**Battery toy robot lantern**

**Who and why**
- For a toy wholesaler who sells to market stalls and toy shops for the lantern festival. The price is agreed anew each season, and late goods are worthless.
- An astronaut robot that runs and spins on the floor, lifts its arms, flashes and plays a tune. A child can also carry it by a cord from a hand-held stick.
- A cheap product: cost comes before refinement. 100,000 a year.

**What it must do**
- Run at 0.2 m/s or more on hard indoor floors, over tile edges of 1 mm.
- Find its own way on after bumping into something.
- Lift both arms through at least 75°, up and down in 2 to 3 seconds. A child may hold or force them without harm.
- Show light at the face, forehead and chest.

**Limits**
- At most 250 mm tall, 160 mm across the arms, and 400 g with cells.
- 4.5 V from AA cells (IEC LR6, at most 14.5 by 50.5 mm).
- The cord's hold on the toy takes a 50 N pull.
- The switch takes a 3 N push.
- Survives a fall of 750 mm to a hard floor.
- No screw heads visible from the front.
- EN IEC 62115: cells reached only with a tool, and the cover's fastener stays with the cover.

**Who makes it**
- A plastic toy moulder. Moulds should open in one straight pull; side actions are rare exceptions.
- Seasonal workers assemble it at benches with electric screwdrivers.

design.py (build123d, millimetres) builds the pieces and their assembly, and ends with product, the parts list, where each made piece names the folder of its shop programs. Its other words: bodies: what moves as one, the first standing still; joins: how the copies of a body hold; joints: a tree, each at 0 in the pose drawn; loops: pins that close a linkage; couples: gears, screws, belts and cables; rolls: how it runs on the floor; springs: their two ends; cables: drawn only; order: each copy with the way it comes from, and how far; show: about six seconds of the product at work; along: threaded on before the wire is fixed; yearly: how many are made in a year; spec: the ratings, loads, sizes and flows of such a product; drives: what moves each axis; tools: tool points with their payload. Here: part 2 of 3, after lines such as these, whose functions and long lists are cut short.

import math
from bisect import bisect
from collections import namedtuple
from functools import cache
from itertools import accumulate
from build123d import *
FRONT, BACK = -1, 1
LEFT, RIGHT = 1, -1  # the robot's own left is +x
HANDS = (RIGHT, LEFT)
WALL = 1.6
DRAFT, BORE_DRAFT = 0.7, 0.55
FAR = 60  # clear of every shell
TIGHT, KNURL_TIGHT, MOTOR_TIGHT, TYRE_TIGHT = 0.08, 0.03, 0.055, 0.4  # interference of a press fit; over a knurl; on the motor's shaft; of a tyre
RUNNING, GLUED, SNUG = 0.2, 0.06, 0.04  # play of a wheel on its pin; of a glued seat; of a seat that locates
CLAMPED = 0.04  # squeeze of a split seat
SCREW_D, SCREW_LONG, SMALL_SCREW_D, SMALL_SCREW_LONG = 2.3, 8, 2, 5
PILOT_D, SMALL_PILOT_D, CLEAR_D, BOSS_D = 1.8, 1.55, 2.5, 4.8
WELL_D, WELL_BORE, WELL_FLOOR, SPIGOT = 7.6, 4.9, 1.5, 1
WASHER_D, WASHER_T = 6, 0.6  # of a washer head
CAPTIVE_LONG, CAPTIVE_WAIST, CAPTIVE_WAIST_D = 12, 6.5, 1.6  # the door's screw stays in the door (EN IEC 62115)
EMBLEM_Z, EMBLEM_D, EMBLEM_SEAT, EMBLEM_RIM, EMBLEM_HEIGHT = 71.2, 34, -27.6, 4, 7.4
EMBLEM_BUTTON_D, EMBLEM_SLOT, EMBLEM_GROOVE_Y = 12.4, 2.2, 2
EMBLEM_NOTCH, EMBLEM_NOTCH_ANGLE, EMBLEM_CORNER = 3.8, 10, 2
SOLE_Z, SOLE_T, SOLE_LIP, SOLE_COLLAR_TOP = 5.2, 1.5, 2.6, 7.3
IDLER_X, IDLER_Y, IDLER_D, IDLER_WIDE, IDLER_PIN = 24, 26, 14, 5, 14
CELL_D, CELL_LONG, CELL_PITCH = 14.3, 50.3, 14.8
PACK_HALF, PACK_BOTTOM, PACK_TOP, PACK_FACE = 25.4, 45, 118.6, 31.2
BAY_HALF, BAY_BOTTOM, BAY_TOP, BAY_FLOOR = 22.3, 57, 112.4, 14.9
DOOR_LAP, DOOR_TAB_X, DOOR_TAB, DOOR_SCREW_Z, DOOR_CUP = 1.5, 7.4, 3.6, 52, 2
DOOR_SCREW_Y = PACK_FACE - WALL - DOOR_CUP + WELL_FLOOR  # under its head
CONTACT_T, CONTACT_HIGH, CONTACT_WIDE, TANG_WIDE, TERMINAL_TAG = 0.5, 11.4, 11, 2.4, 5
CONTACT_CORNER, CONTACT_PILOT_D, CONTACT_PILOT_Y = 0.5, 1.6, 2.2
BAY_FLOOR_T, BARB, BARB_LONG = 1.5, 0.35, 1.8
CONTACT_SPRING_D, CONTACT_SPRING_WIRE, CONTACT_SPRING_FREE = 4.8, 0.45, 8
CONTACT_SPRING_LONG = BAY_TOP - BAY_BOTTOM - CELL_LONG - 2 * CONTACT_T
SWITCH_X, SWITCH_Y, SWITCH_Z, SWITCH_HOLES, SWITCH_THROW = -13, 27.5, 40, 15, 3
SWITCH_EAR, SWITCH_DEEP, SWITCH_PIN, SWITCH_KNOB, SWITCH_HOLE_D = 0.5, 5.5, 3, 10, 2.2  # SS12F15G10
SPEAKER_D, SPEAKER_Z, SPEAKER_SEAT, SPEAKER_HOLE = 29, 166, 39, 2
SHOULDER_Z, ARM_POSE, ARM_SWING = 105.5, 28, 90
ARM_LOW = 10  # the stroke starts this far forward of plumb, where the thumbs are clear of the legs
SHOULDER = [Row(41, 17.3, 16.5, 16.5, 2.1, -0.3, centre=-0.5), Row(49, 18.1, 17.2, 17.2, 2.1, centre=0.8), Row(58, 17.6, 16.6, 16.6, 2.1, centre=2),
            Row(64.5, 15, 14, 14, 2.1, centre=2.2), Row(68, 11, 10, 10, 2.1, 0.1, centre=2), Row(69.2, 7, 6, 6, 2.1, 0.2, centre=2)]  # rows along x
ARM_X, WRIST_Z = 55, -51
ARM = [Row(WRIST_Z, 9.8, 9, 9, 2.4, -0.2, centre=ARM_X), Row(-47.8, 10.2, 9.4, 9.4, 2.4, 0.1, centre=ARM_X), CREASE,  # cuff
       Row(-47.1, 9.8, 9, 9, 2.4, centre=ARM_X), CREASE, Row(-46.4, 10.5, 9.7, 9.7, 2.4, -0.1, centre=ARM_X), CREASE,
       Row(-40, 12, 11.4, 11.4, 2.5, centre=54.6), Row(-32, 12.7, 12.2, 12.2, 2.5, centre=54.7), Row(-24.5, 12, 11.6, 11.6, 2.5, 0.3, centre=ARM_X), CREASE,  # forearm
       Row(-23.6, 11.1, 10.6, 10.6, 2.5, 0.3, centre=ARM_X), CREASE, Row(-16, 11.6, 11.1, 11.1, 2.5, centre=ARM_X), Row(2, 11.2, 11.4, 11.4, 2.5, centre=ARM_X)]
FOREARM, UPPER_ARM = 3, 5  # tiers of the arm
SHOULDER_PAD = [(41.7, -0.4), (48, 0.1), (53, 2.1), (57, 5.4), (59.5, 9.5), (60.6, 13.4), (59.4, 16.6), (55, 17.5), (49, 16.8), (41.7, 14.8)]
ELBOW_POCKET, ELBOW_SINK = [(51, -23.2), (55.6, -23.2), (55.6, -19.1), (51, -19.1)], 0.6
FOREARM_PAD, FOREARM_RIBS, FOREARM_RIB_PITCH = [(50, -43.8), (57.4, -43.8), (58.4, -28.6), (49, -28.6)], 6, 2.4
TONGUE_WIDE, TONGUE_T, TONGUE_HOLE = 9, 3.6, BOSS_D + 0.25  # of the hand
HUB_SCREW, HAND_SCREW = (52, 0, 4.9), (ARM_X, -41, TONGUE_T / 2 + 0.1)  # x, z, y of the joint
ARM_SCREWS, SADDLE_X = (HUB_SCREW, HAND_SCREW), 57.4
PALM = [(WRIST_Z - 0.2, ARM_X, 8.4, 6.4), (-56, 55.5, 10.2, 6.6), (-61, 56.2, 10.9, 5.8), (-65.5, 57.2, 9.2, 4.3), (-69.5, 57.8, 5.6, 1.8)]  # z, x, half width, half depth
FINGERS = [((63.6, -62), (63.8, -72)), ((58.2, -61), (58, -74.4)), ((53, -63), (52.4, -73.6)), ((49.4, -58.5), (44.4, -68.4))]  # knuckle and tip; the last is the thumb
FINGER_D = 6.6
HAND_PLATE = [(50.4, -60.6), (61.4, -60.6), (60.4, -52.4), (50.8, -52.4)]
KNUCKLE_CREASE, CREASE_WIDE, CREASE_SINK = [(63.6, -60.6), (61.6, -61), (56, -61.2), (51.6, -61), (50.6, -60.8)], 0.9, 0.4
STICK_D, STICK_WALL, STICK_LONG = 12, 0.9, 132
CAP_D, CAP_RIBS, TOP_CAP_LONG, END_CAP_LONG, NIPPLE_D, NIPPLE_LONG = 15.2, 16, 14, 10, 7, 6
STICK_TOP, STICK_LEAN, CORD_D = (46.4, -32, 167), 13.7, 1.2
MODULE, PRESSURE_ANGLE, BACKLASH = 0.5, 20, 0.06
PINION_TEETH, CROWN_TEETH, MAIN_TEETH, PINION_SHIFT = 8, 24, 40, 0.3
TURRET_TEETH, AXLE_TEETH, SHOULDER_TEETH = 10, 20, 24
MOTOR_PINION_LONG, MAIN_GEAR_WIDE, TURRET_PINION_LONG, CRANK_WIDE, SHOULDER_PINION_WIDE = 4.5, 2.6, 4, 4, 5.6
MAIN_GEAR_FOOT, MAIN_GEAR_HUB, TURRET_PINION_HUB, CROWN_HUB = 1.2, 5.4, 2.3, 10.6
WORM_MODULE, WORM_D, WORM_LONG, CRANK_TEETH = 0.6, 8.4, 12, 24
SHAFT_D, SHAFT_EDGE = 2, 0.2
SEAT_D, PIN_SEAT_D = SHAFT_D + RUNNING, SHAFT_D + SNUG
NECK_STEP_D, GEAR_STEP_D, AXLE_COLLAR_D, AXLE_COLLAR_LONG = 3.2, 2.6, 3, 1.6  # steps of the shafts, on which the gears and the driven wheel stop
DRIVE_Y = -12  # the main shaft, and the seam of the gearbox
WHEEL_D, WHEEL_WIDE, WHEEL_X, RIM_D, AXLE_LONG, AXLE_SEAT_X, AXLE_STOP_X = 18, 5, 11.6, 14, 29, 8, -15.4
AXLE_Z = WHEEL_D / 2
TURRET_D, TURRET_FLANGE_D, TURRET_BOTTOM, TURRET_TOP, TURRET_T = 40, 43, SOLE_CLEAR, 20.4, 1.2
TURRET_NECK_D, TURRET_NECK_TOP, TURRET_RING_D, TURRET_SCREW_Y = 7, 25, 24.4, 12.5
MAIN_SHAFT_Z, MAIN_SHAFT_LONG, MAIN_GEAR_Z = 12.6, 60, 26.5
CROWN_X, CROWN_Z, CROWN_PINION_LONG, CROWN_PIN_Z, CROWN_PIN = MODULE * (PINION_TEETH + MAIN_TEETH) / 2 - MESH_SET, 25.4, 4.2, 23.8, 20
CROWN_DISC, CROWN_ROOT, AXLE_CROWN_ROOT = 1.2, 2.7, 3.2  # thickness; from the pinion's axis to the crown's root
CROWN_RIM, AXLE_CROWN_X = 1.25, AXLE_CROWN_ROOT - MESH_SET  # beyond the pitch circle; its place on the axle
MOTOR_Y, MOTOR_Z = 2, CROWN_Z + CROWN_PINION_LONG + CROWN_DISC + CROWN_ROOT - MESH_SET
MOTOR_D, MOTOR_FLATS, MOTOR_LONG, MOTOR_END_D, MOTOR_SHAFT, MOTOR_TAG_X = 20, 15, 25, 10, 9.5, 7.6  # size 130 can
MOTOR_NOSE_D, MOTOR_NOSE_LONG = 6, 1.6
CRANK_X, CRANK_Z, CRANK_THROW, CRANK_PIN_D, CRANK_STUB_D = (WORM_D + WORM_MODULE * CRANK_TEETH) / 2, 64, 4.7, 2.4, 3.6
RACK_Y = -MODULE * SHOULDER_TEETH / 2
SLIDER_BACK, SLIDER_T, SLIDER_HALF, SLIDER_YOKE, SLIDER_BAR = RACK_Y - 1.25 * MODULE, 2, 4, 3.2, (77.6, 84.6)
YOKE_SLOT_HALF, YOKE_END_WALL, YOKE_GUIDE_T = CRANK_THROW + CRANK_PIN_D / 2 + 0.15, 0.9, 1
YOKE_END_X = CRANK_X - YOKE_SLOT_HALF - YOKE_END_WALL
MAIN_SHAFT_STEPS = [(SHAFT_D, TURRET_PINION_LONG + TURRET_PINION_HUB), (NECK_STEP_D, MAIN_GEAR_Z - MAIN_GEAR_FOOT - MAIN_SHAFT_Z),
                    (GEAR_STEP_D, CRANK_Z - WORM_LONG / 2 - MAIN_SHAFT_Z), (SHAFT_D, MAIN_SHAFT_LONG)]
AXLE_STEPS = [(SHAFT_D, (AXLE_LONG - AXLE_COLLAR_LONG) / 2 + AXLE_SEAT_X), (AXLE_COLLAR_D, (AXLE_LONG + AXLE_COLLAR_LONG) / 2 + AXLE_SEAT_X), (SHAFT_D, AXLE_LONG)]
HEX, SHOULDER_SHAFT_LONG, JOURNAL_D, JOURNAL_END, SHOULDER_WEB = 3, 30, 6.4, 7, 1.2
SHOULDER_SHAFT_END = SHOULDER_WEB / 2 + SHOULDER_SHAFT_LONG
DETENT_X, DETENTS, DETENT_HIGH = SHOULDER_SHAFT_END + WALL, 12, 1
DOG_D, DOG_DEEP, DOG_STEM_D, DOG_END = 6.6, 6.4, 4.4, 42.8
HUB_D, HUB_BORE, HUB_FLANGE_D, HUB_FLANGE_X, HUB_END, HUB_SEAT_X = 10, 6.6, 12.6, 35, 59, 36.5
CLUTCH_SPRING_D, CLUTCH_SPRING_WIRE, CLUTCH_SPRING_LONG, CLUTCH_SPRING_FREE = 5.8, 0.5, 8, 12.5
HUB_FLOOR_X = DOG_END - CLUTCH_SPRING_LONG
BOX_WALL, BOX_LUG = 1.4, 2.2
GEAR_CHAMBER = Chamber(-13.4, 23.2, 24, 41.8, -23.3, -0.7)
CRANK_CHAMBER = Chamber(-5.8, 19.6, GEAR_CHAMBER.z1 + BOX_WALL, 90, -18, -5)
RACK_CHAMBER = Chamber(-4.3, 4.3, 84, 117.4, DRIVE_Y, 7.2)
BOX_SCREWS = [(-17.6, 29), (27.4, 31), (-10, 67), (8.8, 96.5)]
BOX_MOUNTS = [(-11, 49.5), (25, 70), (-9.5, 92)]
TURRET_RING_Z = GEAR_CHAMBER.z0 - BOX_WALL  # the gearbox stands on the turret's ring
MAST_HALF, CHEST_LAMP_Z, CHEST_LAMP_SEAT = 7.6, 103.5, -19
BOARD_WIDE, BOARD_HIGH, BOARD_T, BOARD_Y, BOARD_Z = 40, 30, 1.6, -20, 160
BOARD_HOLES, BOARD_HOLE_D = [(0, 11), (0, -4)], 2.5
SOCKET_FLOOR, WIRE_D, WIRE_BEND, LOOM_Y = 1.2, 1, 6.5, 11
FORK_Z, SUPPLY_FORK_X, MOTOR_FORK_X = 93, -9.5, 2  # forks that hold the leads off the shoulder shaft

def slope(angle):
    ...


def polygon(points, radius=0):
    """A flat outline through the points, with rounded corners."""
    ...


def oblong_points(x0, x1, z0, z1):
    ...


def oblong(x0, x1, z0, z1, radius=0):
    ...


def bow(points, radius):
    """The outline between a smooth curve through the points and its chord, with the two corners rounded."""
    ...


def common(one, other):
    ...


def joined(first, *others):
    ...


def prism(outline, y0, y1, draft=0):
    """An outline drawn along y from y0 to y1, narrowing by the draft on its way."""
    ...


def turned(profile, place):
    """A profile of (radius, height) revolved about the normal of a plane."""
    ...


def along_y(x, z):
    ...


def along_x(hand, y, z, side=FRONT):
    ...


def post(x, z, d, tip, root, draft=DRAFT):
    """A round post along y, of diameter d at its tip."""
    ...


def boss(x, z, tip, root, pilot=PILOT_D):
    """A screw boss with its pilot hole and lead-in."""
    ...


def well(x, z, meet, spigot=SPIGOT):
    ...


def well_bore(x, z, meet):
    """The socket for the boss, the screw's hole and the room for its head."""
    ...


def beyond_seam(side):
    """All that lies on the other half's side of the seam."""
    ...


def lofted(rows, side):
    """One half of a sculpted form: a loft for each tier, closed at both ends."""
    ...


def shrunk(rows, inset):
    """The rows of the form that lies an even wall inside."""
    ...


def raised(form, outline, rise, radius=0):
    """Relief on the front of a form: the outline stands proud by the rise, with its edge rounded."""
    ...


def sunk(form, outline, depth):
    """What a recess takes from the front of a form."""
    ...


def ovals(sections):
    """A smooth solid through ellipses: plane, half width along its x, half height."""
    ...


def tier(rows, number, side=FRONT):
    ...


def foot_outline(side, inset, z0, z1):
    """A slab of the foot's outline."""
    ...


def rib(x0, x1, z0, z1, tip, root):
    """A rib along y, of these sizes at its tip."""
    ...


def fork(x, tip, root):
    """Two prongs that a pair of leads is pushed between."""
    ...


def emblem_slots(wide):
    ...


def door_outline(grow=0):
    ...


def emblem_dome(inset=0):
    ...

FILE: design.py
def emblem_outline():
    """Its segments are parted by slots with rounded mouths, and notched at the sides."""
    with BuildSketch() as outline:
        Circle(EMBLEM_D / 2 + 0.1)
        add(emblem_slots(EMBLEM_SLOT), mode=Mode.SUBTRACT)
        fillet(outline.vertices().filter_by(lambda corner: abs(corner.X) < EMBLEM_SLOT and abs(corner.Y) > EMBLEM_BUTTON_D), EMBLEM_CORNER)
        with PolarLocations(EMBLEM_D / 2, 2, EMBLEM_NOTCH_ANGLE, 180 - 2 * EMBLEM_NOTCH_ANGLE, endpoint=True):
            RectangleRounded(4.4, EMBLEM_NOTCH, 0.4, mode=Mode.SUBTRACT)
    return outline.sketch


def emblem_segments(inner, outer, rise):
    """Relief on the dome, above and below a level groove."""
    with BuildPart() as relief:
        with BuildSketch(Plane.XY.offset(EMBLEM_RIM - 1)):
            Circle(outer)
            Circle(inner, mode=Mode.SUBTRACT)
            with Locations((0, EMBLEM_GROOVE_Y / 2)):
                Rectangle(EMBLEM_D, EMBLEM_SLOT + rise, mode=Mode.SUBTRACT)
        extrude(amount=EMBLEM_HEIGHT)
        add(Pos(0, 0, rise) * emblem_dome(), mode=Mode.INTERSECT)
    return relief.part


def make_belly_emblem():
    button = EMBLEM_BUTTON_D / 2
    with BuildPart() as emblem:
        add(emblem_dome())
        fillet(emblem.edges().filter_by(GeomType.CIRCLE).filter_by(lambda e: abs(e.center().Z - EMBLEM_RIM) < 0.01), 0.9)
        with BuildSketch(Plane.XZ):  # button, with the ring round it
            Polygon((0, 6.6), (button, 6), (button - 0.2, 7.6), (button - 1, 8), (4.2, 8), (3.8, 7.6), (3.4, 8.2), (0, 8.5), align=None)
        revolve(axis=Axis.Z)
        add([emblem_segments(button + 0.9, EMBLEM_D / 2 - 1.1, 0.6), emblem_segments(button + 1.3, EMBLEM_D / 2 - 4, 1)])
        add(emblem_dome(1.5).cut(Rot(90, 0, 0) * boss(0, 0, 0, 12)), mode=Mode.SUBTRACT)
        add(Rot(-90, 0, 0) * prism(emblem_outline().face(), 0, -2 * EMBLEM_HEIGHT, DRAFT), mode=Mode.INTERSECT)
        add(Rot(90, 0, 0) * post(0, 0, PILOT_D - 0.05, SCREW_LONG - WALL + 0.6, 3, BORE_DRAFT), mode=Mode.SUBTRACT)
    return emblem.part


def make_battery_door():
    inner, top = PACK_FACE - WALL, BAY_TOP + DOOR_LAP
    with BuildPart() as door:
        add(prism(door_outline(), inner, PACK_FACE))
        add(post(0, DOOR_SCREW_Z, WELL_D, inner - DOOR_CUP, inner + 0.5, 8))
        for hand in HANDS:
            with BuildSketch(Plane.YZ.offset(hand * DOOR_TAB_X)):
                Polygon((inner + 0.5, top - 1.2), (inner + 0.5, top), (inner - WALL - 0.1, top), (inner - WALL - 0.1, top + 1.6), (inner - WALL - 0.5, top + 2),
                        (inner - WALL - 1.3, top + 2), (inner - WALL - 1.3, top - 1.2), align=None)
            extrude(amount=DOOR_TAB / 2, both=True)
        add(post(0, DOOR_SCREW_Z, WELL_BORE, DOOR_SCREW_Y, FAR, 4), mode=Mode.SUBTRACT)
        add(post(0, DOOR_SCREW_Z, PILOT_D, 0, FAR, 0), mode=Mode.SUBTRACT)  # the screw threads through this hole, and then hangs in it by its waist
    return door.part


def make_sole_plate():
    top, pin_z = SOLE_Z + SOLE_T, IDLER_D / 2
    with BuildPart() as sole:
        add([foot_outline(side, WALL + 0.7, SOLE_Z, top).cut(beyond_seam(side)) for side in (FRONT, BACK)])
        with BuildSketch(Plane.XY.offset(top)):  # collar for the turret
            with Locations((0, DRIVE_Y)):
                Circle(TURRET_D / 2 + 1.7)
        extrude(amount=SOLE_COLLAR_TOP - top)
        with BuildSketch(Plane.XY.offset(top)):  # seats of the idlers' pins
            with Locations((0, IDLER_Y)), GridLocations(2 * IDLER_X, 0, 2, 1):
                RectangleRounded(IDLER_PIN + 3, 4.8, 0.6)
        extrude(amount=pin_z + SHAFT_D / 2 - top)
        with BuildSketch(Plane.XY.offset(SOLE_Z)):
            with Locations((0, DRIVE_Y)):
                Circle(TURRET_D / 2 + 0.5)
            with Locations((0, IDLER_Y)), GridLocations(2 * IDLER_X, 0, 2, 1):
                RectangleRounded(IDLER_WIDE + 1, IDLER_D + 1.2, 0.6)
        extrude(amount=5, taper=-DRAFT, mode=Mode.SUBTRACT)
        for hand in HANDS:
            with BuildSketch(Plane.YZ.offset(hand * IDLER_X)):
                with Locations((IDLER_Y, pin_z + 1.1)):
                    SlotCenterToCenter(2, SEAT_D, rotation=90)
            extrude(amount=IDLER_PIN / 2 + 0.3, both=True, mode=Mode.SUBTRACT)
    return sole.part


# ---------------------------------------------------------------- arms

@cache
def shoulder(side, inset=0):
    return Plane((0, 0, 0), x_dir=(0, 0, -1), z_dir=(1, 0, 0)) * lofted([row._replace(centre=-row.centre) for row in shrunk(SHOULDER, inset)], side)


@cache
def arm_form(side, inset=0):
    """The left arm's half, a wall's inset inside its skin."""
    return joined(lofted(shrunk(ARM, inset), side), shoulder(side, inset))


def hub_radius(x):
    return HUB_D / 2 - (x - HUB_FLANGE_X) * slope(BORE_DRAFT)


def arm_openings(side, grow=0):
    """The split seats that squeeze the hub's tube, and the slot for the hand's tongue."""
    half, thick = TONGUE_WIDE / 2 + 0.1 + grow, TONGUE_T / 2 + 0.1 + grow
    tube = [(0, HUB_SEAT_X), *((hub_radius(x) - CLAMPED / 2 + grow, x) for x in (HUB_SEAT_X, HUB_END)), (0, HUB_END)]
    return [turned(tube, along_x(LEFT, 0, 0, side)), prism(oblong(ARM_X - half, ARM_X + half, WRIST_Z - 3, WRIST_Z + 3), -thick, thick)]


def saddle(side):
    """The rib that holds the outer end of the hub's tube."""
    return rib(SADDLE_X, SADDLE_X + 1, -HUB_D / 2 - 1.6, HUB_D / 2 + 1.6, -side * 0.5, side * 20)


@cache
def make_left_arm_front():
    forearm = tier(ARM, FOREARM)
    bosses = [boss(x, z, meet, -FAR) for x, z, meet in ARM_SCREWS]
    with BuildPart() as arm:
        add(arm_form(FRONT))
        add(raised(shoulder(FRONT), bow(SHOULDER_PAD, 1), 1, 0.6))
        add(sunk(tier(ARM, UPPER_ARM), polygon(ELBOW_POCKET, 0.6), ELBOW_SINK), mode=Mode.SUBTRACT)
        add(raised(forearm, polygon(FOREARM_PAD, 1.4), 0.9, 0.5))
        low, middle = FOREARM_PAD[0][1] + 0.9, (FOREARM_PAD[0][0] + FOREARM_PAD[1][0]) / 2
        add(raised(forearm, [oblong(middle - 3 - k / 6, middle + 3 + k / 6, low + k * FOREARM_RIB_PITCH, low + k * FOREARM_RIB_PITCH + 1.5, 0.5) for k in range(FOREARM_RIBS)], 1.5))
        add(beyond_seam(FRONT), mode=Mode.SUBTRACT)
        add(arm_form(FRONT, WALL).cut(saddle(FRONT), *bosses), mode=Mode.SUBTRACT)
        add([opening.cut(*bosses) for opening in arm_openings(FRONT)], mode=Mode.SUBTRACT)
        add([common(one, beyond_seam(FRONT)) for one in bosses])
    return arm.part


@cache
def make_left_arm_back():
    with BuildPart() as arm:
        add(arm_form(BACK))
        add(beyond_seam(BACK), mode=Mode.SUBTRACT)
        add(arm_form(BACK, WALL).cut(saddle(BACK), *(well(*screw, 0) for screw in ARM_SCREWS)), mode=Mode.SUBTRACT)
        add([*arm_openings(BACK), *(well_bore(*screw) for screw in ARM_SCREWS)], mode=Mode.SUBTRACT)
    return arm.part


def mirrored(piece):
    with BuildPart() as other:
        add(piece)
        mirror(about=Plane.YZ, mode=Mode.REPLACE)
    return other.part


def make_right_arm_front():
    return mirrored(make_left_arm_front())


def make_right_arm_back():
    return mirrored(make_left_arm_back())


def finger(knuckle, tip):
    a, b, radius = Vector(knuckle[0], 0, knuckle[1]), Vector(tip[0], 0, tip[1]), FINGER_D / 2
    long = (b - a).length
    with BuildPart() as digit:
        with BuildSketch(Plane.XZ):
            with BuildLine():
                Polyline((0, long + radius), (0, -2), (radius - 1.6, -2))
                Spline((radius - 1.6, -2), (radius - 0.1, 2), (radius, long - 0.6), (radius * 0.72, long + radius * 0.68), (0, long + radius))
            make_face()
        revolve(axis=Axis.Z)
    return Plane(a, x_dir=(0, 1, 0), z_dir=b - a) * digit.part


def hand_hollows():
    """The palm and the fingers are cored out from behind."""
    palm = ovals([(Plane((56.2, y, -58.4), x_dir=(1, 0, 0), z_dir=(0, -1, 0)), a, b) for y, a, b in ((8, 8.6, 5.6), (0, 8, 5.2), (-2.6, 6.6, 4.6), (-4.2, 3.6, 2.8))])
    grooves = []
    for (x0, z0), (x1, z1) in FINGERS:
        with BuildSketch() as groove:
            SlotCenterPoint(((x0 + x1) / 2, (z0 + z1) / 2), (x1, z1), 2.2)
        grooves.append(prism(groove.face(), -1.4, 8, -3))
    return [palm, *grooves]


@cache
def make_left_hand():
    palm = ovals([(Plane((x, 0, z)), a, b) for z, x, a, b in PALM])
    x, z, _ = HAND_SCREW
    with BuildPart() as hand:
        add(palm)
        crease = KNUCKLE_CREASE + [(x, z - CREASE_WIDE) for x, z in KNUCKLE_CREASE[::-1]]
        add(sunk(palm, polygon(crease), CREASE_SINK), mode=Mode.SUBTRACT)
        with BuildSketch(Plane.YZ):  # draft of the wrist
            Polygon((0, WRIST_Z - 0.3), (10, WRIST_Z - 0.5), (0, WRIST_Z + 5), (-10, WRIST_Z - 0.5), align=None)
        extrude(amount=2 * ARM_X, both=True, mode=Mode.SUBTRACT)
        for knuckle, tip in FINGERS:
            add(finger(knuckle, tip))
        add(raised(palm, polygon(HAND_PLATE, 1.2), 1, 0.6))
        add(hand_hollows(), mode=Mode.SUBTRACT)
        add(prism(oblong(x - TONGUE_WIDE / 2, x + TONGUE_WIDE / 2, WRIST_Z - 1, z + TONGUE_WIDE / 2, 0.6), -TONGUE_T / 2, TONGUE_T / 2))
        add(post(x, z, TONGUE_HOLE, -2, 2, 0), mode=Mode.SUBTRACT)
    return hand.part


def make_right_hand():
    return mirrored(make_left_hand())


# ---------------------------------------------------------------- stick

def make_stick_tube():
    with BuildPart() as tube:
        with BuildSketch():
            Circle(STICK_D / 2)
            Circle(STICK_D / 2 - STICK_WALL, mode=Mode.SUBTRACT)
        extrude(amount=STICK_LONG)
    return tube.part


def stick_cap(long, nipple):
    """A ribbed cap, open at z = 0; the tube stops on a step."""
    radius, bore, deep = CAP_D / 2 - 0.3, (STICK_D + GLUED) / 2, END_CAP_LONG - 1.5
    with BuildPart() as cap:
        with BuildSketch(Plane.XZ):
            with BuildLine():
                edge = 2.8 if nipple else 1.4
                Polyline((0, deep), (bore, deep), (bore + 0.08, 0.4), (bore + 0.35, 0), (radius, 0), (radius - 0.15, long - edge))
                RadiusArc((radius - 0.15, long - edge), (radius - 0.15 - edge, long), -edge)
                Polyline((radius - 0.15 - edge, long), (0, long), (0, deep))
            make_face()
        revolve(axis=Axis.Z)
        with BuildSketch():
            with PolarLocations(radius - 0.3, CAP_RIBS):
                Circle(0.7)
        extrude(amount=long - edge - 0.4, taper=1.2)
        if nipple:
            with BuildSketch(Plane.XY.offset(long)):
                Circle(NIPPLE_D / 2)
            extrude(amount=nipple, taper=2)
            with BuildSketch(Plane.XZ):  # the cord's hole, and room for its knot
                Polygon((0, deep), (bore - 0.6, deep), (bore - 0.7, long - 2.6), (bore - 1.8, long - 1.5), (2.1, long - 1.5), (1.9, long + nipple - 1.4),
                        (CORD_D + 0.3, long + nipple - 1.2), (CORD_D + 0.3, long + nipple), (0, long + nipple), align=None)
            revolve(axis=Axis.Z, mode=Mode.SUBTRACT)
    return cap.part


def make_top_cap():
    return stick_cap(TOP_CAP_LONG, NIPPLE_LONG)


def make_end_cap():
    return stick_cap(END_CAP_LONG, 0)


# ---------------------------------------------------------------- gears and shafts

def involute(angle):
    return math.tan(angle) - angle


def tooth_angle(teeth, module, shift, radius, backlash=BACKLASH):
    """Half the angle that a tooth spans at a radius."""
    pitch, pressure = module * teeth / 2, math.radians(PRESSURE_ANGLE)
    thick = module * (math.pi / 2 + 2 * shift * math.tan(pressure)) - backlash
    return thick / (2 * pitch) + involute(pressure) - involute(math.acos(min(pitch * math.cos(pressure) / radius, 1)))


def gear_outline(teeth, module=MODULE, shift=0, addendum=1, backlash=BACKLASH):
    """Involute teeth, the first on +x."""
    pitch = module * teeth / 2
    root, tip = pitch + module * (shift - 1.25), pitch + module * (shift + addendum)
    foot = max(root, pitch * math.cos(math.radians(PRESSURE_ANGLE)))
    spot = lambda radius, angle: Vector(radius * math.cos(angle), radius * math.sin(angle))
    edges, step = [], 2 * math.pi / teeth
    for k in range(teeth):
        for way in (-1, 1):
            flank = [spot(r, k * step + way * tooth_angle(teeth, module, shift, r, backlash)) for r in (foot, (foot + tip) / 2, tip)]
            edges.append(Edge.make_three_point_arc(*flank))
            if foot > root:
                edges.append(Edge.make_line(flank[0], flank[0] * (root / foot)))
        top, bottom = (tooth_angle(teeth, module, shift, r, backlash) for r in (tip, foot))
        edges.append(Edge.make_line(spot(tip, k * step - top), spot(tip, k * step + top)))
        edges.append(Edge.make_line(spot(root, k * step + bottom), spot(root, (k + 1) * step - bottom)))
    return Face(Wire(edges))


def face_teeth(count, sections):
    """Teeth that stand on z = 0: radius, half width at the root, half width at the tip and height, for both ends."""
    tooth = Solid.make_loft([Wire.make_polygon([(r, -root, -0.1), (r, root, -0.1), (r, root, 0), (r, tip, high), (r, -tip, high), (r, -root, 0)]) for r, root, tip, high in sections], True)
    return [Rot(0, 0, 360 * k / count) * tooth for k in range(count)]


def crown_teeth(teeth, pinion, shift, root):
    """Each section of a crown tooth is the rack that rolls with the pinion at that radius."""
    sections, high = [], 1.85 * MODULE
    for radius in (MODULE * teeth / 2 - 0.25, MODULE * teeth / 2 + 1.1):
        rolling = radius * pinion / teeth
        lean = math.tan(math.acos(MODULE * pinion / 2 * math.cos(math.radians(PRESSURE_ANGLE)) / rolling))
        half = rolling * (math.pi / pinion - tooth_angle(pinion, MODULE, shift, rolling, 0)) - BACKLASH
        sections.append((radius, half + (root - rolling) * lean, half + (root - high - rolling) * lean, high))
    return face_teeth(teeth, sections)


def shaft_bore(z0, z1, fit=-KNURL_TIGHT, d=SHAFT_D):
    """A bore for a shaft, with a lead-in at each end."""
    radius = (d + fit) / 2
    return turned([(0, z0), (radius + 0.2, z0), (radius, z0 + 0.3), (radius, z1 - 0.3), (radius + 0.2, z1), (0, z1)], Plane.XY)


def hexagon_bore(mouth, floor):
    """A blind press seat for a shoulder shaft, with a lead-in."""
    with BuildPart() as bore:
        with BuildSketch(Plane.XY.offset(mouth)):
            RegularPolygon((HEX - TIGHT) / 2, 6, major_radius=False)
        extrude(amount=floor - mouth)
        with BuildSketch(Plane.XZ):
            Polygon((0, mouth), (HEX / 2 + 0.4, mouth), (HEX / 2 - 0.2, mouth + math.copysign(0.8, floor - mouth)), (0, mouth + math.copysign(0.8, floor - mouth)), align=None)
        revolve(axis=Axis.Z)
    return bore.part


def make_motor_pinion():
    with BuildPart() as pinion:
        extrude(gear_outline(PINION_TEETH, shift=PINION_SHIFT, addendum=0.8), MOTOR_PINION_LONG, dir=(0, 0, 1))
        add(shaft_bore(0, MOTOR_PINION_LONG, -MOTOR_TIGHT), mode=Mode.SUBTRACT)
    return pinion.part


def make_crown_gear():
    face = CROWN_PINION_LONG + CROWN_DISC
    with BuildPart() as gear:
        extrude(gear_outline(PINION_TEETH, shift=PINION_SHIFT, addendum=0.8), CROWN_PINION_LONG, dir=(0, 0, 1))
        with BuildSketch(Plane.XY.offset(CROWN_PINION_LONG)):
            Circle(MODULE * CROWN_TEETH / 2 + CROWN_RIM)
        extrude(amount=CROWN_DISC)
        with BuildSketch(Plane.XY.offset(face)):
            Circle(2.3)
        extrude(amount=CROWN_HUB, taper=DRAFT)
        add([Pos(0, 0, face) * tooth for tooth in crown_teeth(CROWN_TEETH, PINION_TEETH, PINION_SHIFT, CROWN_ROOT)])
        add(shaft_bore(0, face + CROWN_HUB, RUNNING), mode=Mode.SUBTRACT)
    return gear.part


def make_main_gear():
    with BuildPart() as gear:
        extrude(gear_outline(MAIN_TEETH, shift=-PINION_SHIFT), MAIN_GEAR_WIDE, dir=(0, 0, 1))
        with BuildSketch(Plane.XY.offset(MAIN_GEAR_WIDE - 1)):
            Circle(7.8)
        extrude(amount=1, mode=Mode.SUBTRACT)
        with BuildSketch():
            Circle(GEAR_STEP_D / 2 + 1.4)
        extrude(amount=MAIN_GEAR_HUB, taper=DRAFT)
        with BuildSketch():
            Circle(GEAR_STEP_D / 2 + 1.4)
        extrude(amount=-MAIN_GEAR_FOOT)
        add(shaft_bore(-MAIN_GEAR_FOOT, MAIN_GEAR_HUB, d=GEAR_STEP_D), mode=Mode.SUBTRACT)
    return gear.part


def make_turret_pinion():
    with BuildPart() as pinion:
        extrude(gear_outline(TURRET_TEETH, shift=0.2, addendum=0.85), TURRET_PINION_LONG, dir=(0, 0, 1))
        with BuildSketch(Plane.XY.offset(TURRET_PINION_LONG)):
            Circle(NECK_STEP_D / 2 + 0.7)
        extrude(amount=TURRET_PINION_HUB)
        add(shaft_bore(0, TURRET_PINION_LONG + TURRET_PINION_HUB), mode=Mode.SUBTRACT)
    return pinion.part


def make_axle_crown():
    hub = AXLE_SEAT_X - AXLE_COLLAR_LONG / 2 - AXLE_CROWN_X
    with BuildPart() as gear:
        with BuildSketch():
            Circle(MODULE * AXLE_TEETH / 2 + CROWN_RIM)
        extrude(amount=-CROWN_DISC)
        with BuildSketch(Plane.XY.offset(-CROWN_DISC)):
            Circle(2.3)
        extrude(amount=CROWN_DISC - hub)
        with BuildSketch():
            Circle(2.3)
        extrude(amount=2)
        add(crown_teeth(AXLE_TEETH, TURRET_TEETH, 0.2, AXLE_CROWN_ROOT))
        add(shaft_bore(-hub, 2), mode=Mode.SUBTRACT)
    return gear.part


def make_worm():
    lead, pitch = math.pi * WORM_MODULE, WORM_D / 2
    root, tip = pitch - 1.25 * WORM_MODULE, pitch + WORM_MODULE
    half = lambda radius: lead / 4 + BACKLASH / 2 + (radius - pitch) * slope(PRESSURE_ANGLE)
    groove = Plane.XZ * polygon([(root, -half(root)), (tip + 0.2, -half(tip + 0.2)), (tip + 0.2, half(tip + 0.2)), (root, half(root))])
    turn = Solid.sweep(groove, Edge.make_helix(lead, lead, pitch), is_frenet=True)
    with BuildPart() as worm:
        with BuildSketch(Plane.XZ):
            Polygon((0, -WORM_LONG / 2), (root - 0.3, -WORM_LONG / 2), (tip, 1 - WORM_LONG / 2), (tip, WORM_LONG / 2 - 1), (root - 0.3, WORM_LONG / 2), (0, WORM_LONG / 2), align=None)
        revolve(axis=Axis.Z)
        for k in range(-3, 3):
            add(Pos(0, 0, k * lead) * turn, mode=Mode.SUBTRACT)
        add(shaft_bore(-WORM_LONG / 2, WORM_LONG / 2), mode=Mode.SUBTRACT)
    return worm.part


def make_crank_wheel():
    """The worm wheel, its stub axle toward -z and its crank pin on +x."""
    face = SLIDER_BACK - SLIDER_T - 0.2 - DRIVE_Y
    with BuildPart() as wheel:
        extrude(gear_outline(CRANK_TEETH, WORM_MODULE, backlash=0.18), CRANK_WIDE / 2, both=True)
        with BuildSketch(Plane.XY.offset(CRANK_WIDE / 2)):
            Circle(CRANK_THROW + CRANK_PIN_D / 2 + 0.1)
        extrude(amount=face - CRANK_WIDE / 2)
        with BuildSketch(Plane.XY.offset(-CRANK_WIDE / 2)):
            Circle(4.6)
        extrude(amount=3, taper=2, mode=Mode.SUBTRACT)
        add(turned([(0, -7.4), (CRANK_STUB_D / 2 - 0.4, -7.4), (CRANK_STUB_D / 2 - 0.08, -7), (CRANK_STUB_D / 2, 1), (0, 1)], Plane.XY))
        add(turned([(0, face), (CRANK_PIN_D / 2, face), (CRANK_PIN_D / 2, face + 2.2), (CRANK_PIN_D / 2 - 0.3, face + 2.5), (0, face + 2.5)], Plane((CRANK_THROW, 0, 0))))
    return wheel.part


def make_rack_slider():
    """Drawn at the middle of its stroke."""
    pitch = math.pi * MODULE
    left, right, (low, high), top = YOKE_END_X, CRANK_CHAMBER.x1 - 0.3, SLIDER_BAR, SHOULDER_Z + 6.8
    outline = [(left, CRANK_Z - SLIDER_YOKE), (right, CRANK_Z - SLIDER_YOKE), (right, high), (SLIDER_HALF, high), (SLIDER_HALF, top), (-SLIDER_HALF, top), (-SLIDER_HALF, low),
               (CRANK_X - 2, low), (CRANK_X - 2, CRANK_Z + SLIDER_YOKE), (left, CRANK_Z + SLIDER_YOKE)]
    half = lambda y: pitch / 4 - BACKLASH + (RACK_Y - y) * slope(PRESSURE_ANGLE)
    with BuildPart() as slider:
        with BuildSketch(Plane.XZ.offset(-SLIDER_BACK)):
            add(polygon(outline, 1))
            with Locations((CRANK_X, CRANK_Z)):
                SlotOverall(2 * YOKE_SLOT_HALF, CRANK_PIN_D + 0.2, mode=Mode.SUBTRACT)
        extrude(amount=SLIDER_T)
        with BuildSketch(Plane.YZ):
            with Locations((0, SHOULDER_Z)), GridLocations(0, pitch, 1, 9):
                Polygon(*[(y, way * half(y)) for y, way in ((SLIDER_BACK, -1), (RACK_Y + MODULE, -1), (RACK_Y + MODULE, 1), (SLIDER_BACK, 1))], align=None)
        extrude(amount=SHOULDER_PINION_WIDE / 2, both=True)
    return slider.part


def make_shoulder_pinion():
    with BuildPart() as pinion:
        extrude(Rot(0, 0, 180 / SHOULDER_TEETH + ARM_LOW) * gear_outline(SHOULDER_TEETH), SHOULDER_PINION_WIDE / 2, both=True)
        Cylinder(JOURNAL_D / 2 + 0.7, 7.8)
        Cylinder(JOURNAL_D / 2, 2 * JOURNAL_END)
        chamfer(pinion.edges().filter_by(lambda e: abs(e.center().Z) > JOURNAL_END - 0.01), 0.3)
        add([hexagon_bore(hand * JOURNAL_END, hand * SHOULDER_WEB / 2) for hand in HANDS], mode=Mode.SUBTRACT)
    return pinion.part


def detent_teeth():
    return face_teeth(DETENTS, [(r, r * slope(150 / DETENTS), r * slope(30 / DETENTS), DETENT_HIGH) for r in (3.6, 5.8)])


def make_clutch_dog():
    """It is pressed home on the hexagon shaft; z runs out along the shaft."""
    mouth, stem, flange = SHOULDER_SHAFT_END - DOG_DEEP, DOG_STEM_D / 2, HUB_FLANGE_D / 2 - 0.2
    pilot, floor = SMALL_PILOT_D / 2 + 0.04, DOG_END - SCREW_LONG - 2
    with BuildPart() as dog:
        with BuildSketch(Plane.XZ):
            Polygon((0, mouth), (DOG_D / 2, mouth), (DOG_D / 2 + 0.1, SHOULDER_SHAFT_END), (flange, SHOULDER_SHAFT_END), (flange, DETENT_X), (stem, DETENT_X),
                    (stem - 0.1, DOG_END - 0.3), (stem - 0.3, DOG_END), (pilot + 0.2, DOG_END), (pilot, DOG_END - 0.3), (pilot - 0.1, floor), (0, floor), align=None)
        revolve(axis=Axis.Z)
        add([Pos(0, 0, DETENT_X) * tooth for tooth in detent_teeth()])
        add(hexagon_bore(mouth, SHOULDER_SHAFT_END), mode=Mode.SUBTRACT)
    return dog.part


def hub_cross_hole(long):
    """For the boss of the arm's screw, which comes from the front (+x)."""
    return turned([(0, -HUB_D / 2), (BOSS_D / 2 + SNUG, -HUB_D / 2), (BOSS_D / 2 + SNUG + (long + HUB_D / 2) * slope(DRAFT), long), (0, long)], Plane((0, 0, HUB_SCREW[0]), x_dir=(0, 0, 1), z_dir=(1, 0, 0)))

def make_arm_hub():
    """A flanged tube, whose floor carries the clutch's spring."""
    face, hole, end = DETENT_X + DETENT_HIGH + 0.02, (DOG_STEM_D + RUNNING) / 2, hub_radius(HUB_END)
    mouth = HUB_BORE / 2 + (HUB_END - HUB_FLOOR_X) * slope(BORE_DRAFT)
    with BuildPart() as hub:
        with BuildSketch(Plane.XZ):
            Polygon((hole + 0.3, face), (HUB_FLANGE_D / 2, face), (HUB_FLANGE_D / 2, HUB_FLANGE_X), (HUB_D / 2, HUB_FLANGE_X), (end, HUB_END), (mouth + 0.3, HUB_END),
                    (mouth, HUB_END - 0.4), (HUB_BORE / 2, HUB_FLOOR_X), (hole, HUB_FLOOR_X), (hole, face + 0.3), align=None)
        revolve(axis=Axis.Z)
        add([Pos(0, 0, face) * Rot(0, 0, 180 / DETENTS) * Rot(180, 0, 0) * tooth for tooth in detent_teeth()])
        add(hub_cross_hole(HUB_D), mode=Mode.SUBTRACT)
    return hub.part


def rod(d, long):
    with BuildPart() as pin:
        Cylinder(d / 2, long, align=(Align.CENTER, Align.CENTER, Align.MIN))
        chamfer(pin.edges().filter_by(GeomType.CIRCLE), SHAFT_EDGE)
    return pin.part


def shaft_profile(steps):
    """Half the outline of a stepped shaft; the cone at each shoulder lies in the lead-in of the gear that stops there."""
    (first, _), (last, long) = steps[0], steps[-1]
    points = [(0, 0), (first / 2 - SHAFT_EDGE, 0), (first / 2, SHAFT_EDGE)]
    for (before, z), (after, _) in zip(steps, steps[1:]):
        small, large, way = min(before, after) / 2, max(before, after) / 2, 1 if after > before else -1
        points += [(small, z - way * 0.25), (small + 0.12, z), (large, z)][::way]
    return points + [(last / 2, long - SHAFT_EDGE), (last / 2 - SHAFT_EDGE, long), (0, long)]


def stepped_shaft(steps):
    with BuildPart() as shaft:
        with BuildSketch(Plane.XZ):
            Polygon(*shaft_profile(steps), align=None)
        revolve(axis=Axis.Z)
    return shaft.part


def make_main_shaft():
    return stepped_shaft(MAIN_SHAFT_STEPS)


def make_wheel_axle():
    return stepped_shaft(AXLE_STEPS)


def pointed_profile():
    """Half the outline of a shoulder shaft over its corners, with a lead-in at each end."""
    corner, tip = HEX / 2 / math.cos(math.pi / 6), HEX / 2 - 0.3
    return [(0, 0), (tip, 0), (corner, 0.7), (corner, SHOULDER_SHAFT_LONG - 0.7), (tip, SHOULDER_SHAFT_LONG), (0, SHOULDER_SHAFT_LONG)]


def make_shoulder_shaft():
    with BuildPart() as shaft:
        with BuildSketch():
            RegularPolygon(HEX / 2, 6, major_radius=False)
        extrude(amount=SHOULDER_SHAFT_LONG)
        with BuildSketch(Plane.XZ):
            Polygon(*pointed_profile(), align=None)
        revolve(axis=Axis.Z, mode=Mode.INTERSECT)
    return shaft.part


def wheel_on(fit):
    rim, half, hub = RIM_D / 2, WHEEL_WIDE / 2, WHEEL_WIDE / 2 + 0.3
    with BuildPart() as wheel:
        with BuildSketch(Plane.XZ):
            Polygon((0, 0), (rim, 0), (rim, half - 0.3), (rim - 0.3, half), (rim - 1.2, half), (rim - 1.3, 0.7), (2.3, 0.7), (2.2, hub), (0, hub), align=None)
            mirror(about=Plane.XZ)
        revolve(axis=Axis.Z)
        add(shaft_bore(-hub, hub, fit), mode=Mode.SUBTRACT)
    return wheel.part


def make_drive_wheel():
    return wheel_on(-KNURL_TIGHT)


def make_idler_wheel():
    return wheel_on(RUNNING)


def make_tyre():
    with BuildPart() as tyre:
        Cylinder(WHEEL_D / 2, WHEEL_WIDE)
        fillet(tyre.edges().filter_by(GeomType.CIRCLE), 0.7)
        Hole((RIM_D - TYRE_TIGHT) / 2)
    return tyre.part


# ---------------------------------------------------------------- turret

UPWARD = Plane((0, 0, 0), x_dir=(1, 0, 0), z_dir=(0, 1, 0))  # turns a feature along +y to point down


def axle_seats(amount, *stops):
    with BuildPart() as seats:
        with BuildSketch(Plane.XY.offset(AXLE_Z)):
            with Locations(*[(x, 0) for x in (-AXLE_SEAT_X, AXLE_SEAT_X, *stops)]):
                RectangleRounded(AXLE_COLLAR_LONG - RUNNING, 7, 0.4)
        extrude(amount=amount, taper=-DRAFT / 1.4)
    return seats.part


def axle_bores():
    """The seats of the axle's plain end and of its collar."""
    return [turned(oblong_points(0, (d + RUNNING) / 2, x - 1.5, x + 1.5), along_x(1, 0, AXLE_Z)) for d, x in ((SHAFT_D, -AXLE_SEAT_X), (AXLE_COLLAR_D, AXLE_SEAT_X))]


def crown_trough(grow=0):
    """Room for the axle's crown, which dips through the floor between the tyres."""
    radius = MODULE * AXLE_TEETH / 2 + CROWN_RIM + 0.25
    return turned(oblong_points(0, radius + grow, AXLE_CROWN_X - 1.4 - grow, AXLE_CROWN_X + CROWN_DISC + 0.5 + grow), along_x(1, 0, AXLE_Z))


def make_turret_cap():
    radius, ceiling, ring, bore = TURRET_D / 2, TURRET_TOP - TURRET_T, TURRET_RING_D / 2, (NECK_STEP_D + RUNNING) / 2
    with BuildPart() as cap:
        with BuildSketch(Plane.XZ):
            Polygon((radius - TURRET_T, AXLE_Z), (radius, AXLE_Z), (radius - 0.2, TURRET_TOP - 1), (radius - 1.2, TURRET_TOP), (TURRET_NECK_D / 2, TURRET_TOP),
                    (TURRET_NECK_D / 2 - 0.05, TURRET_NECK_TOP), (bore + 0.3, TURRET_NECK_TOP), (bore, TURRET_NECK_TOP - 0.4), (bore, ceiling + 0.3), (bore + 0.2, ceiling),
                    (radius - TURRET_T - 0.7, ceiling), (radius - TURRET_T - 0.2, ceiling - 0.5), align=None)
        revolve(axis=Axis.Z)
        with BuildSketch(Plane.XY.offset(TURRET_TOP)):  # the thrust ring runs dry: it keeps the turret level, and its friction keeps the heading
            Circle(ring)
            Circle(ring - TURRET_T, mode=Mode.SUBTRACT)
        extrude(amount=TURRET_RING_Z - TURRET_TOP)
        add(axle_seats(ceiling - AXLE_Z + 0.2, AXLE_STOP_X))
        add([UPWARD * boss(0, way * TURRET_SCREW_Y, -AXLE_Z + SPIGOT, -ceiling - 0.2) for way in (1, -1)])
        add(axle_bores(), mode=Mode.SUBTRACT)
    return cap.part


def make_turret_floor():
    radius, floor = TURRET_D / 2, TURRET_BOTTOM + TURRET_T
    with BuildPart() as tray:
        with BuildSketch(Plane.XZ):
            Polygon((0, TURRET_BOTTOM), (radius - 1.2, TURRET_BOTTOM), (radius - 0.15, TURRET_BOTTOM + 1), (radius, AXLE_Z - TURRET_T),
                    (TURRET_FLANGE_D / 2, AXLE_Z - TURRET_T), (TURRET_FLANGE_D / 2, AXLE_Z), (radius - TURRET_T, AXLE_Z), (radius - TURRET_T - 0.15, floor + 0.5), (radius - TURRET_T - 0.6, floor), (0, floor), align=None)
        revolve(axis=Axis.Z)
        add(axle_seats(floor - AXLE_Z - 0.2))
        add([UPWARD * post(0, way * TURRET_SCREW_Y, WELL_D - 0.2, -AXLE_Z, -floor + 0.2) for way in (1, -1)])
        add(crown_trough(1).split(Plane.XY.offset(floor), keep=Keep.BOTTOM))
        add([*axle_bores(), crown_trough(), *(UPWARD * well_bore(0, way * TURRET_SCREW_Y, -AXLE_Z + SPIGOT) for way in (1, -1))], mode=Mode.SUBTRACT)
        with BuildSketch(Plane.XY.offset(TURRET_BOTTOM)):
            with GridLocations(2 * WHEEL_X + 0.6, 0, 2, 1):
                RectangleRounded(WHEEL_WIDE + 1.2, WHEEL_D - 1.6, 0.5)
        extrude(amount=TURRET_T, mode=Mode.SUBTRACT)
    return tray.part


# ---------------------------------------------------------------- gearbox

def chamber(room, side, grow=0):
    end = (room.front if side == FRONT else room.rear) + side * grow
    return prism(oblong(room.x0 - grow, room.x1 + grow, room.z0 - grow, room.z1 + grow, 1 + grow), DRIVE_Y, end, DRAFT)


def motor_outline(grow=0):
    return common(Face(Wire.make_circle(MOTOR_D / 2 + grow)), oblong(-MOTOR_D, MOTOR_D, -MOTOR_FLATS / 2 - grow, MOTOR_FLATS / 2 + grow)).face()


def motor_pocket(grow=0):
    return prism(Pos(CROWN_X, MOTOR_Z) * motor_outline(0.1 + grow), MOTOR_Y + MOTOR_LONG + grow, GEAR_CHAMBER.rear - 0.5, -BORE_DRAFT)


def make_motor_plate():
    """It is pressed into the pocket's mouth and centres the motor's nose; z runs forward from the can."""
    with BuildPart() as plate:
        extrude(motor_outline(0.1 + MOTOR_LONG * slope(BORE_DRAFT) + TIGHT / 2), MOTOR_NOSE_LONG, dir=(0, 0, 1))
        chamfer(plate.edges().group_by(Axis.Z)[0], 0.3)
        add(shaft_bore(0, MOTOR_NOSE_LONG, SNUG, MOTOR_NOSE_D), mode=Mode.SUBTRACT)
    return plate.part


def ear(x, z, radius):
    """A lug from a screw's place in to the gearbox's wall."""
    return oblong(x - radius if x < 0 else x - 6.6, x + 6.6 if x < 0 else x + radius, z - radius, z + radius, radius - 0.2)


def box_ribs(side):
    """Shelves each side of the worm, and the pads of the turret's neck and of the crown gear's pin."""
    gears, crank = (c.front if side == FRONT else c.rear for c in (GEAR_CHAMBER, CRANK_CHAMBER))
    shelves = [rib(CRANK_CHAMBER.x0 - 0.5, 3.3, z - 0.6, z + 0.6, DRIVE_Y, crank + side * 0.3) for z in (CRANK_Z + way * (WORM_LONG / 2 + 0.8) for way in (1, -1))]
    pads = [rib(x - half, x + half, GEAR_CHAMBER.z0 - 0.5, top, DRIVE_Y, gears + side * 0.3) for x, half, top in ((0, TURRET_NECK_D / 2 + 1.6, TURRET_NECK_TOP), (CROWN_X, 2.2, CROWN_Z - SNUG))]
    return [*shelves, *pads, rib(CROWN_X - 2.2, CROWN_X + 2.2, CRANK_CHAMBER.z0 - 0.5, CROWN_PIN_Z + CROWN_PIN + 1.3, DRIVE_Y, crank + side * 0.3)]


def shaft_seats(grow=0):
    upright = lambda x, d, z0, z1: turned(oblong_points(0, d / 2 + grow, z0 - grow, z1 + grow), Plane((x, DRIVE_Y, 0)))
    return [upright(0, TURRET_NECK_D + 0.3, TURRET_TOP, TURRET_NECK_TOP + 0.5), upright(0, GEAR_STEP_D + RUNNING, MAIN_GEAR_Z, CRANK_Z - 1),
            upright(0, SEAT_D, CRANK_Z + 1, MAIN_SHAFT_Z + MAIN_SHAFT_LONG + 1), upright(CROWN_X, PIN_SEAT_D, CROWN_PIN_Z - 0.1, CROWN_PIN_Z + CROWN_PIN + 0.2)]


def shoulder_bore(grow=0):
    return turned(oblong_points(0, JOURNAL_D / 2 + 0.1 + grow, -JOURNAL_END - 1, JOURNAL_END + 1), along_x(1, 0, SHOULDER_Z))


def saddle_slot(grow=0):
    return prism(oblong(-JOURNAL_END - 1, JOURNAL_END + 1, SHOULDER_Z - 4.85 - grow, SHOULDER_Z + 4.85 + grow), DRIVE_Y, 0, DRAFT)


def make_gearbox_front():
    plate, rack, slider = DRIVE_Y - WALL, RACK_CHAMBER, SLIDER_BACK - SLIDER_T - 0.12
    tubs, mast_top = (GEAR_CHAMBER, CRANK_CHAMBER), BOARD_Z + BOARD_HOLES[0][1] + 4
    with BuildPart() as box:
        add([chamber(room, FRONT, BOX_WALL) for room in tubs])
        add([prism(oblong(-MAST_HALF, MAST_HALF, CRANK_CHAMBER.z1, mast_top, 2), DRIVE_Y, plate), *(prism(ear(x, z, 3.2), DRIVE_Y, plate) for x, z in BOX_MOUNTS)])
        add([prism(ear(x, z, 2.5), DRIVE_Y, DRIVE_Y - 8, DRAFT) for x, z in BOX_SCREWS[:3]])
        add([post(*BOX_SCREWS[3], BOSS_D, DRIVE_Y - 8, DRIVE_Y), prism(ear(*BOX_SCREWS[3], 3), DRIVE_Y, plate)])
        add([rib(hand * 3.3, hand * 4.4, CRANK_CHAMBER.z1, CHEST_LAMP_Z + 8, CHEST_LAMP_SEAT, plate + 0.3) for hand in HANDS])  # they brace the mast against the push of a plug
        add([post(x, z, 3.8, DRIVE_Y + 0.7, DRIVE_Y - 1, 0) for x, z in BOX_SCREWS])
        add([chamber(room, FRONT) for room in tubs], mode=Mode.SUBTRACT)
        add([*box_ribs(FRONT), post(CRANK_X, CRANK_Z, 6.6, DRIVE_Y + 0.9, CRANK_CHAMBER.front - 0.3),
             rib(CRANK_CHAMBER.x1 - 3, CRANK_CHAMBER.x1 - 2, CRANK_Z + 10, CRANK_CHAMBER.z1 - 2, slider, CRANK_CHAMBER.front - 0.3),
             *(rib(hand * 1.4, hand * 2.5, CRANK_CHAMBER.z1 + 2, rack.z1 - 1, slider, DRIVE_Y - 0.3) for hand in HANDS),
             *(post(CROWN_X + way * 5, MOTOR_Z + 4.6, 3, MOTOR_Y - MOTOR_NOSE_LONG, GEAR_CHAMBER.front - 0.3) for way in (1, -1))])  # these posts hold the motor plate home
        add([rib(hand * (rack.x1 + 0.1), hand * (rack.x1 + 1.3), SHOULDER_Z - 4.6, SHOULDER_Z + 4.6, 0, DRIVE_Y - 0.3) for hand in HANDS])  # saddles of the shoulder pinion
        add([rib(hand * (MAST_HALF - 1.4), hand * (MAST_HALF - 0.3), BOX_SCREWS[3][1] + 4, mast_top - 3, DRIVE_Y + 4.5, DRIVE_Y - 0.3) for hand in HANDS])
        add([rib(hand * (rack.x1 + 1), hand * (MAST_HALF - 1), SHOULDER_Z - 4.5, SHOULDER_Z + 4.5, DRIVE_Y + 4.5, DRIVE_Y - 0.3) for hand in HANDS])
        add([*(post(x, BOARD_Z + z, BOSS_D, BOARD_Y + BOARD_T, plate + 0.3) for x, z in BOARD_HOLES), post(0, CHEST_LAMP_Z, 8, CHEST_LAMP_SEAT - 1, plate + 0.3)])
        add([*shaft_seats(), shoulder_bore(), post(CRANK_X, CRANK_Z, CRANK_STUB_D + 0.05, DRIVE_Y - 8, 0, BORE_DRAFT)], mode=Mode.SUBTRACT)
        add([*(post(x, z, PILOT_D - 0.08, DRIVE_Y - 6.8, 0, BORE_DRAFT) for x, z in BOX_SCREWS), *(post(x, z, CLEAR_D, plate, 0, 0) for x, z in BOX_MOUNTS),
             *(post(x, BOARD_Z + z, PILOT_D - 0.06, DRIVE_Y, -30, BORE_DRAFT) for x, z in BOARD_HOLES)], mode=Mode.SUBTRACT)
        add([turned([(0, plate), (2.4, plate), (2.5, CHEST_LAMP_SEAT), (2.95, CHEST_LAMP_SEAT), (2.95, -30), (0, -30)], along_y(0, CHEST_LAMP_Z)),  # 5 mm LED
             rib(-1.4, 1.4, CHEST_LAMP_Z, CHEST_LAMP_Z + 6, plate, -30)], mode=Mode.SUBTRACT)
    return box.part


def make_gearbox_back():
    rack, slider, end = RACK_CHAMBER, SLIDER_BACK + 0.12, MOTOR_Y + MOTOR_LONG
    rooms = (GEAR_CHAMBER, CRANK_CHAMBER, rack)
    guide, reach = YOKE_END_X - RUNNING, CRANK_THROW + SLIDER_YOKE
    with BuildPart() as box:
        add([*(chamber(room, BACK, BOX_WALL) for room in rooms), motor_pocket(BOX_WALL)])
        add([prism(ear(x, z, 3), DRIVE_Y, DRIVE_Y + BOX_LUG) for x, z in BOX_SCREWS])
        add(fork(MOTOR_FORK_X, LOOM_Y + 1.4, rack.rear + 1))
        add([*(chamber(room, BACK) for room in rooms), motor_pocket()], mode=Mode.SUBTRACT)
        add([*box_ribs(BACK), rib(CRANK_CHAMBER.x1 - 1.6, CRANK_CHAMBER.x1 + 0.3, CRANK_Z - 9, CRANK_CHAMBER.z1 - 2, slider, CRANK_CHAMBER.rear + 0.3),
             *(rib(hand * 3.3, hand * (rack.x1 + 0.3), rack.z0 + 2, SHOULDER_Z - 7.4, slider, rack.rear + 0.3) for hand in HANDS)])
        add(rib(guide - YOKE_GUIDE_T, guide, CRANK_Z - reach, CRANK_Z + reach, SLIDER_BACK - SLIDER_T / 2, CRANK_CHAMBER.rear + 0.3))  # keeps the slider's yoke off the worm
        add([*shaft_seats(), shoulder_bore(), saddle_slot()], mode=Mode.SUBTRACT)
        add([*(post(x, z, CLEAR_D, DRIVE_Y, 0, 0) for x, z in BOX_SCREWS), *(post(x, z, 4, DRIVE_Y, DRIVE_Y + 0.8, 0) for x, z in BOX_SCREWS)], mode=Mode.SUBTRACT)
        add([along_y(CROWN_X, MOTOR_Z) * shaft_bore(end, end + 3, RUNNING, MOTOR_END_D), *(post(CROWN_X + way * MOTOR_TAG_X, MOTOR_Z, 2.6, end - 1, end + 3, 0) for way in (1, -1))], mode=Mode.SUBTRACT)
    return box.part


# ---------------------------------------------------------------- electrics

def contact_outline(wide, tangs, long):
    """A plate with barbed tangs that are pressed through the bay's floor; a third number rounds a corner."""
    half, under = TANG_WIDE / 2, -BAY_FLOOR_T - 0.1
    flank = [(half, 0), (half, under), (half + BARB, under), (half + BARB, under - 0.3), (half - 0.3, under - BARB_LONG), (half - 0.3, -long, CONTACT_CORNER)]
    points = [(-wide / 2, 0)]
    for x in tangs:
        points += [(x + way * across_tang, *rest) for way in (-1, 1) for across_tang, *rest in flank[::-way]]
    return points + [(wide / 2, 0), (wide / 2, CONTACT_HIGH, CONTACT_CORNER), (-wide / 2, CONTACT_HIGH, CONTACT_CORNER)]


BRIDGE_OUTLINE = contact_outline(CELL_PITCH + CONTACT_WIDE, (-CELL_PITCH / 2, CELL_PITCH / 2), TERMINAL_TAG - 0.8)
TERMINAL_OUTLINE = contact_outline(CONTACT_WIDE, (0,), TERMINAL_TAG)


def contact(points):
    with BuildPart() as plate:
        with BuildSketch() as blank:
            Polygon(*[point[:2] for point in points], align=None)
            fillet(blank.vertices().group_by(Axis.Y)[0] + blank.vertices().group_by(Axis.Y)[-1], CONTACT_CORNER)
            with Locations((0, CONTACT_PILOT_Y)):
                Circle(CONTACT_PILOT_D / 2, mode=Mode.SUBTRACT)
        extrude(amount=CONTACT_T)
    return plate.part


def make_bridge_contact():
    return contact(BRIDGE_OUTLINE)


def make_terminal_contact():
    return contact(TERMINAL_OUTLINE)


def coil(d, wire, long):
    with BuildPart() as spring:
        with BuildSketch():
            Circle(d / 2)
            Circle(d / 2 - wire, mode=Mode.SUBTRACT)
        extrude(amount=long)
    return spring.part


def make_contact_spring():
    return coil(CONTACT_SPRING_D, CONTACT_SPRING_WIRE, CONTACT_SPRING_LONG)


def make_clutch_spring():
    return coil(CLUTCH_SPRING_D, CLUTCH_SPRING_WIRE, CLUTCH_SPRING_LONG)


def make_board():
    with BuildPart() as board:
        with BuildSketch():
            RectangleRounded(BOARD_WIDE, BOARD_HIGH, 1.5)
            with Locations(*BOARD_HOLES):
                Circle(BOARD_HOLE_D / 2, mode=Mode.SUBTRACT)
        extrude(amount=BOARD_T)
    return board.part


# ---------------------------------------------------------------- bought parts

def make_screw(d, long):
    head, high = 0.95 * d, 0.83 * d
    with BuildPart() as screw:
        with BuildSketch(Plane.XZ):
            Polygon((0, -long), (0.1 * d, -long), (d / 2, 0.8 * d - long), (d / 2, 0), (head, 0), (head, 0.58 * high), (0.67 * head, high), (0, high), align=None)
        revolve(axis=Axis.Z)
        with BuildSketch(Plane.XY.offset(high)):
            Rectangle(head, 0.5)
            Rectangle(0.5, head)
        extrude(amount=-1, mode=Mode.SUBTRACT)
    return screw.part


def make_clutch_screw():
    with BuildPart() as screw:
        add(make_screw(SMALL_SCREW_D, SCREW_LONG))
        with BuildSketch():
            Circle(WASHER_D / 2)
        extrude(amount=WASHER_T)
    return screw.part


def make_door_screw():
    with BuildPart() as screw:
        add(make_screw(SCREW_D, CAPTIVE_LONG))
        with BuildSketch():
            Circle(SCREW_D)
            Circle(CAPTIVE_WAIST_D / 2, mode=Mode.SUBTRACT)
        extrude(amount=-CAPTIVE_WAIST, mode=Mode.SUBTRACT)
    return screw.part


def make_cell():
    radius = CELL_D / 2
    with BuildPart() as cell:
        with BuildSketch(Plane.XZ):
            Polygon((0, 0), (radius - 0.4, 0), (radius, 0.5), (radius, 48.6), (radius - 0.4, 49.1), (2.55, 49.1), (2.55, CELL_LONG), (0, CELL_LONG), align=None)
        revolve(axis=Axis.Z)
    return cell.part


def make_lamp():
    with BuildPart() as lamp:
        with BuildSketch(Plane.XZ):
            with BuildLine():
                Polyline((0, 8.6), (0, 0), (2.9, 0), (2.9, 1), (2.5, 1), (2.5, 6.1))
                RadiusArc((2.5, 6.1), (0, 8.6), -2.5)
            make_face()
        revolve(axis=Axis.Z)
        with BuildSketch():
            with GridLocations(2.5, 0, 2, 1):
                Rectangle(0.5, 0.5)
        extrude(amount=-4)
    return lamp.part


def make_motor_can():
    with BuildPart() as can:
        extrude(motor_outline(), MOTOR_LONG, dir=(0, 0, -1))
        with BuildSketch():
            Circle(MOTOR_NOSE_D / 2)
        extrude(amount=MOTOR_NOSE_LONG)
        with BuildSketch(Plane.XY.offset(-MOTOR_LONG)):
            Circle(MOTOR_END_D / 2)
        extrude(amount=-2)
        with BuildSketch(Plane.XY.offset(-MOTOR_LONG)):
            with GridLocations(2 * MOTOR_TAG_X, 0, 2, 1):
                Rectangle(0.3, 1.8)
        extrude(amount=-2.6)
        with BuildSketch(Plane.XY.offset(MOTOR_NOSE_LONG)):
            Circle(SHAFT_D / 2 + 0.03)
        extrude(amount=-MOTOR_NOSE_LONG - MOTOR_LONG - 0.1, mode=Mode.SUBTRACT)
    return can.part


def make_motor_rotor():
    return rod(SHAFT_D, MOTOR_LONG + MOTOR_SHAFT)


def make_switch_body():
    with BuildPart() as switch:
        with BuildSketch():
            RectangleRounded(SWITCH_HOLES + 4.6, 5.6, 1)
            with GridLocations(SWITCH_HOLES, 0, 2, 1):
                Circle(SWITCH_HOLE_D / 2, mode=Mode.SUBTRACT)
        extrude(amount=-SWITCH_EAR)
        with BuildSketch():
            Rectangle(10.2, 5.6)
        extrude(amount=-SWITCH_DEEP)
        with BuildSketch(Plane.XY.offset(-SWITCH_DEEP)):
            with GridLocations(SWITCH_THROW, 0, 3, 1):
                Rectangle(0.4, 1.6)
        extrude(amount=-SWITCH_PIN)
        with BuildSketch():
            Rectangle(3 + SWITCH_THROW, 3.1)
        extrude(amount=-3, mode=Mode.SUBTRACT)
    return switch.part


def make_switch_knob():
    with BuildPart() as knob:
        with BuildSketch(Plane.XY.offset(-3)):
            Rectangle(3, 3)
        extrude(amount=3 + SWITCH_KNOB)
        chamfer(knob.edges().group_by(Axis.Z)[-1], 0.4)
    return knob.part


def make_speaker():
    with BuildPart() as speaker:
        with BuildSketch(Plane.XZ):
            Polygon((0, 0.8), (SPEAKER_D / 2 - 1.4, 0.4), (SPEAKER_D / 2 - 1.4, 0), (SPEAKER_D / 2, 0), (SPEAKER_D / 2, 2.4), (10, 3.4), (7.5, 3.4), (7.5, 5.4), (0, 5.4), align=None)
        revolve(axis=Axis.Z)
    return speaker.part


def plug_outline(family, grow=0):
    """A plug's body and its key."""
    with BuildSketch() as outline:
        with Locations((0, -family.offset)):
            Rectangle(family.wide - 1 + grow, family.deep - 1 + grow)
        with Locations((0, family.deep / 2 - family.offset - 0.5)):
            Rectangle(1 + grow, 1)
    return outline.sketch


def make_socket(family):
    """An upright header, about the middle of its pins."""
    with BuildPart() as socket:
        with BuildSketch():
            with Locations((0, -family.offset)):
                Rectangle(family.wide, family.deep)
        extrude(amount=family.high)
        extrude(Pos(0, 0, SOCKET_FLOOR) * plug_outline(family), family.high, mode=Mode.SUBTRACT)
    return socket.part
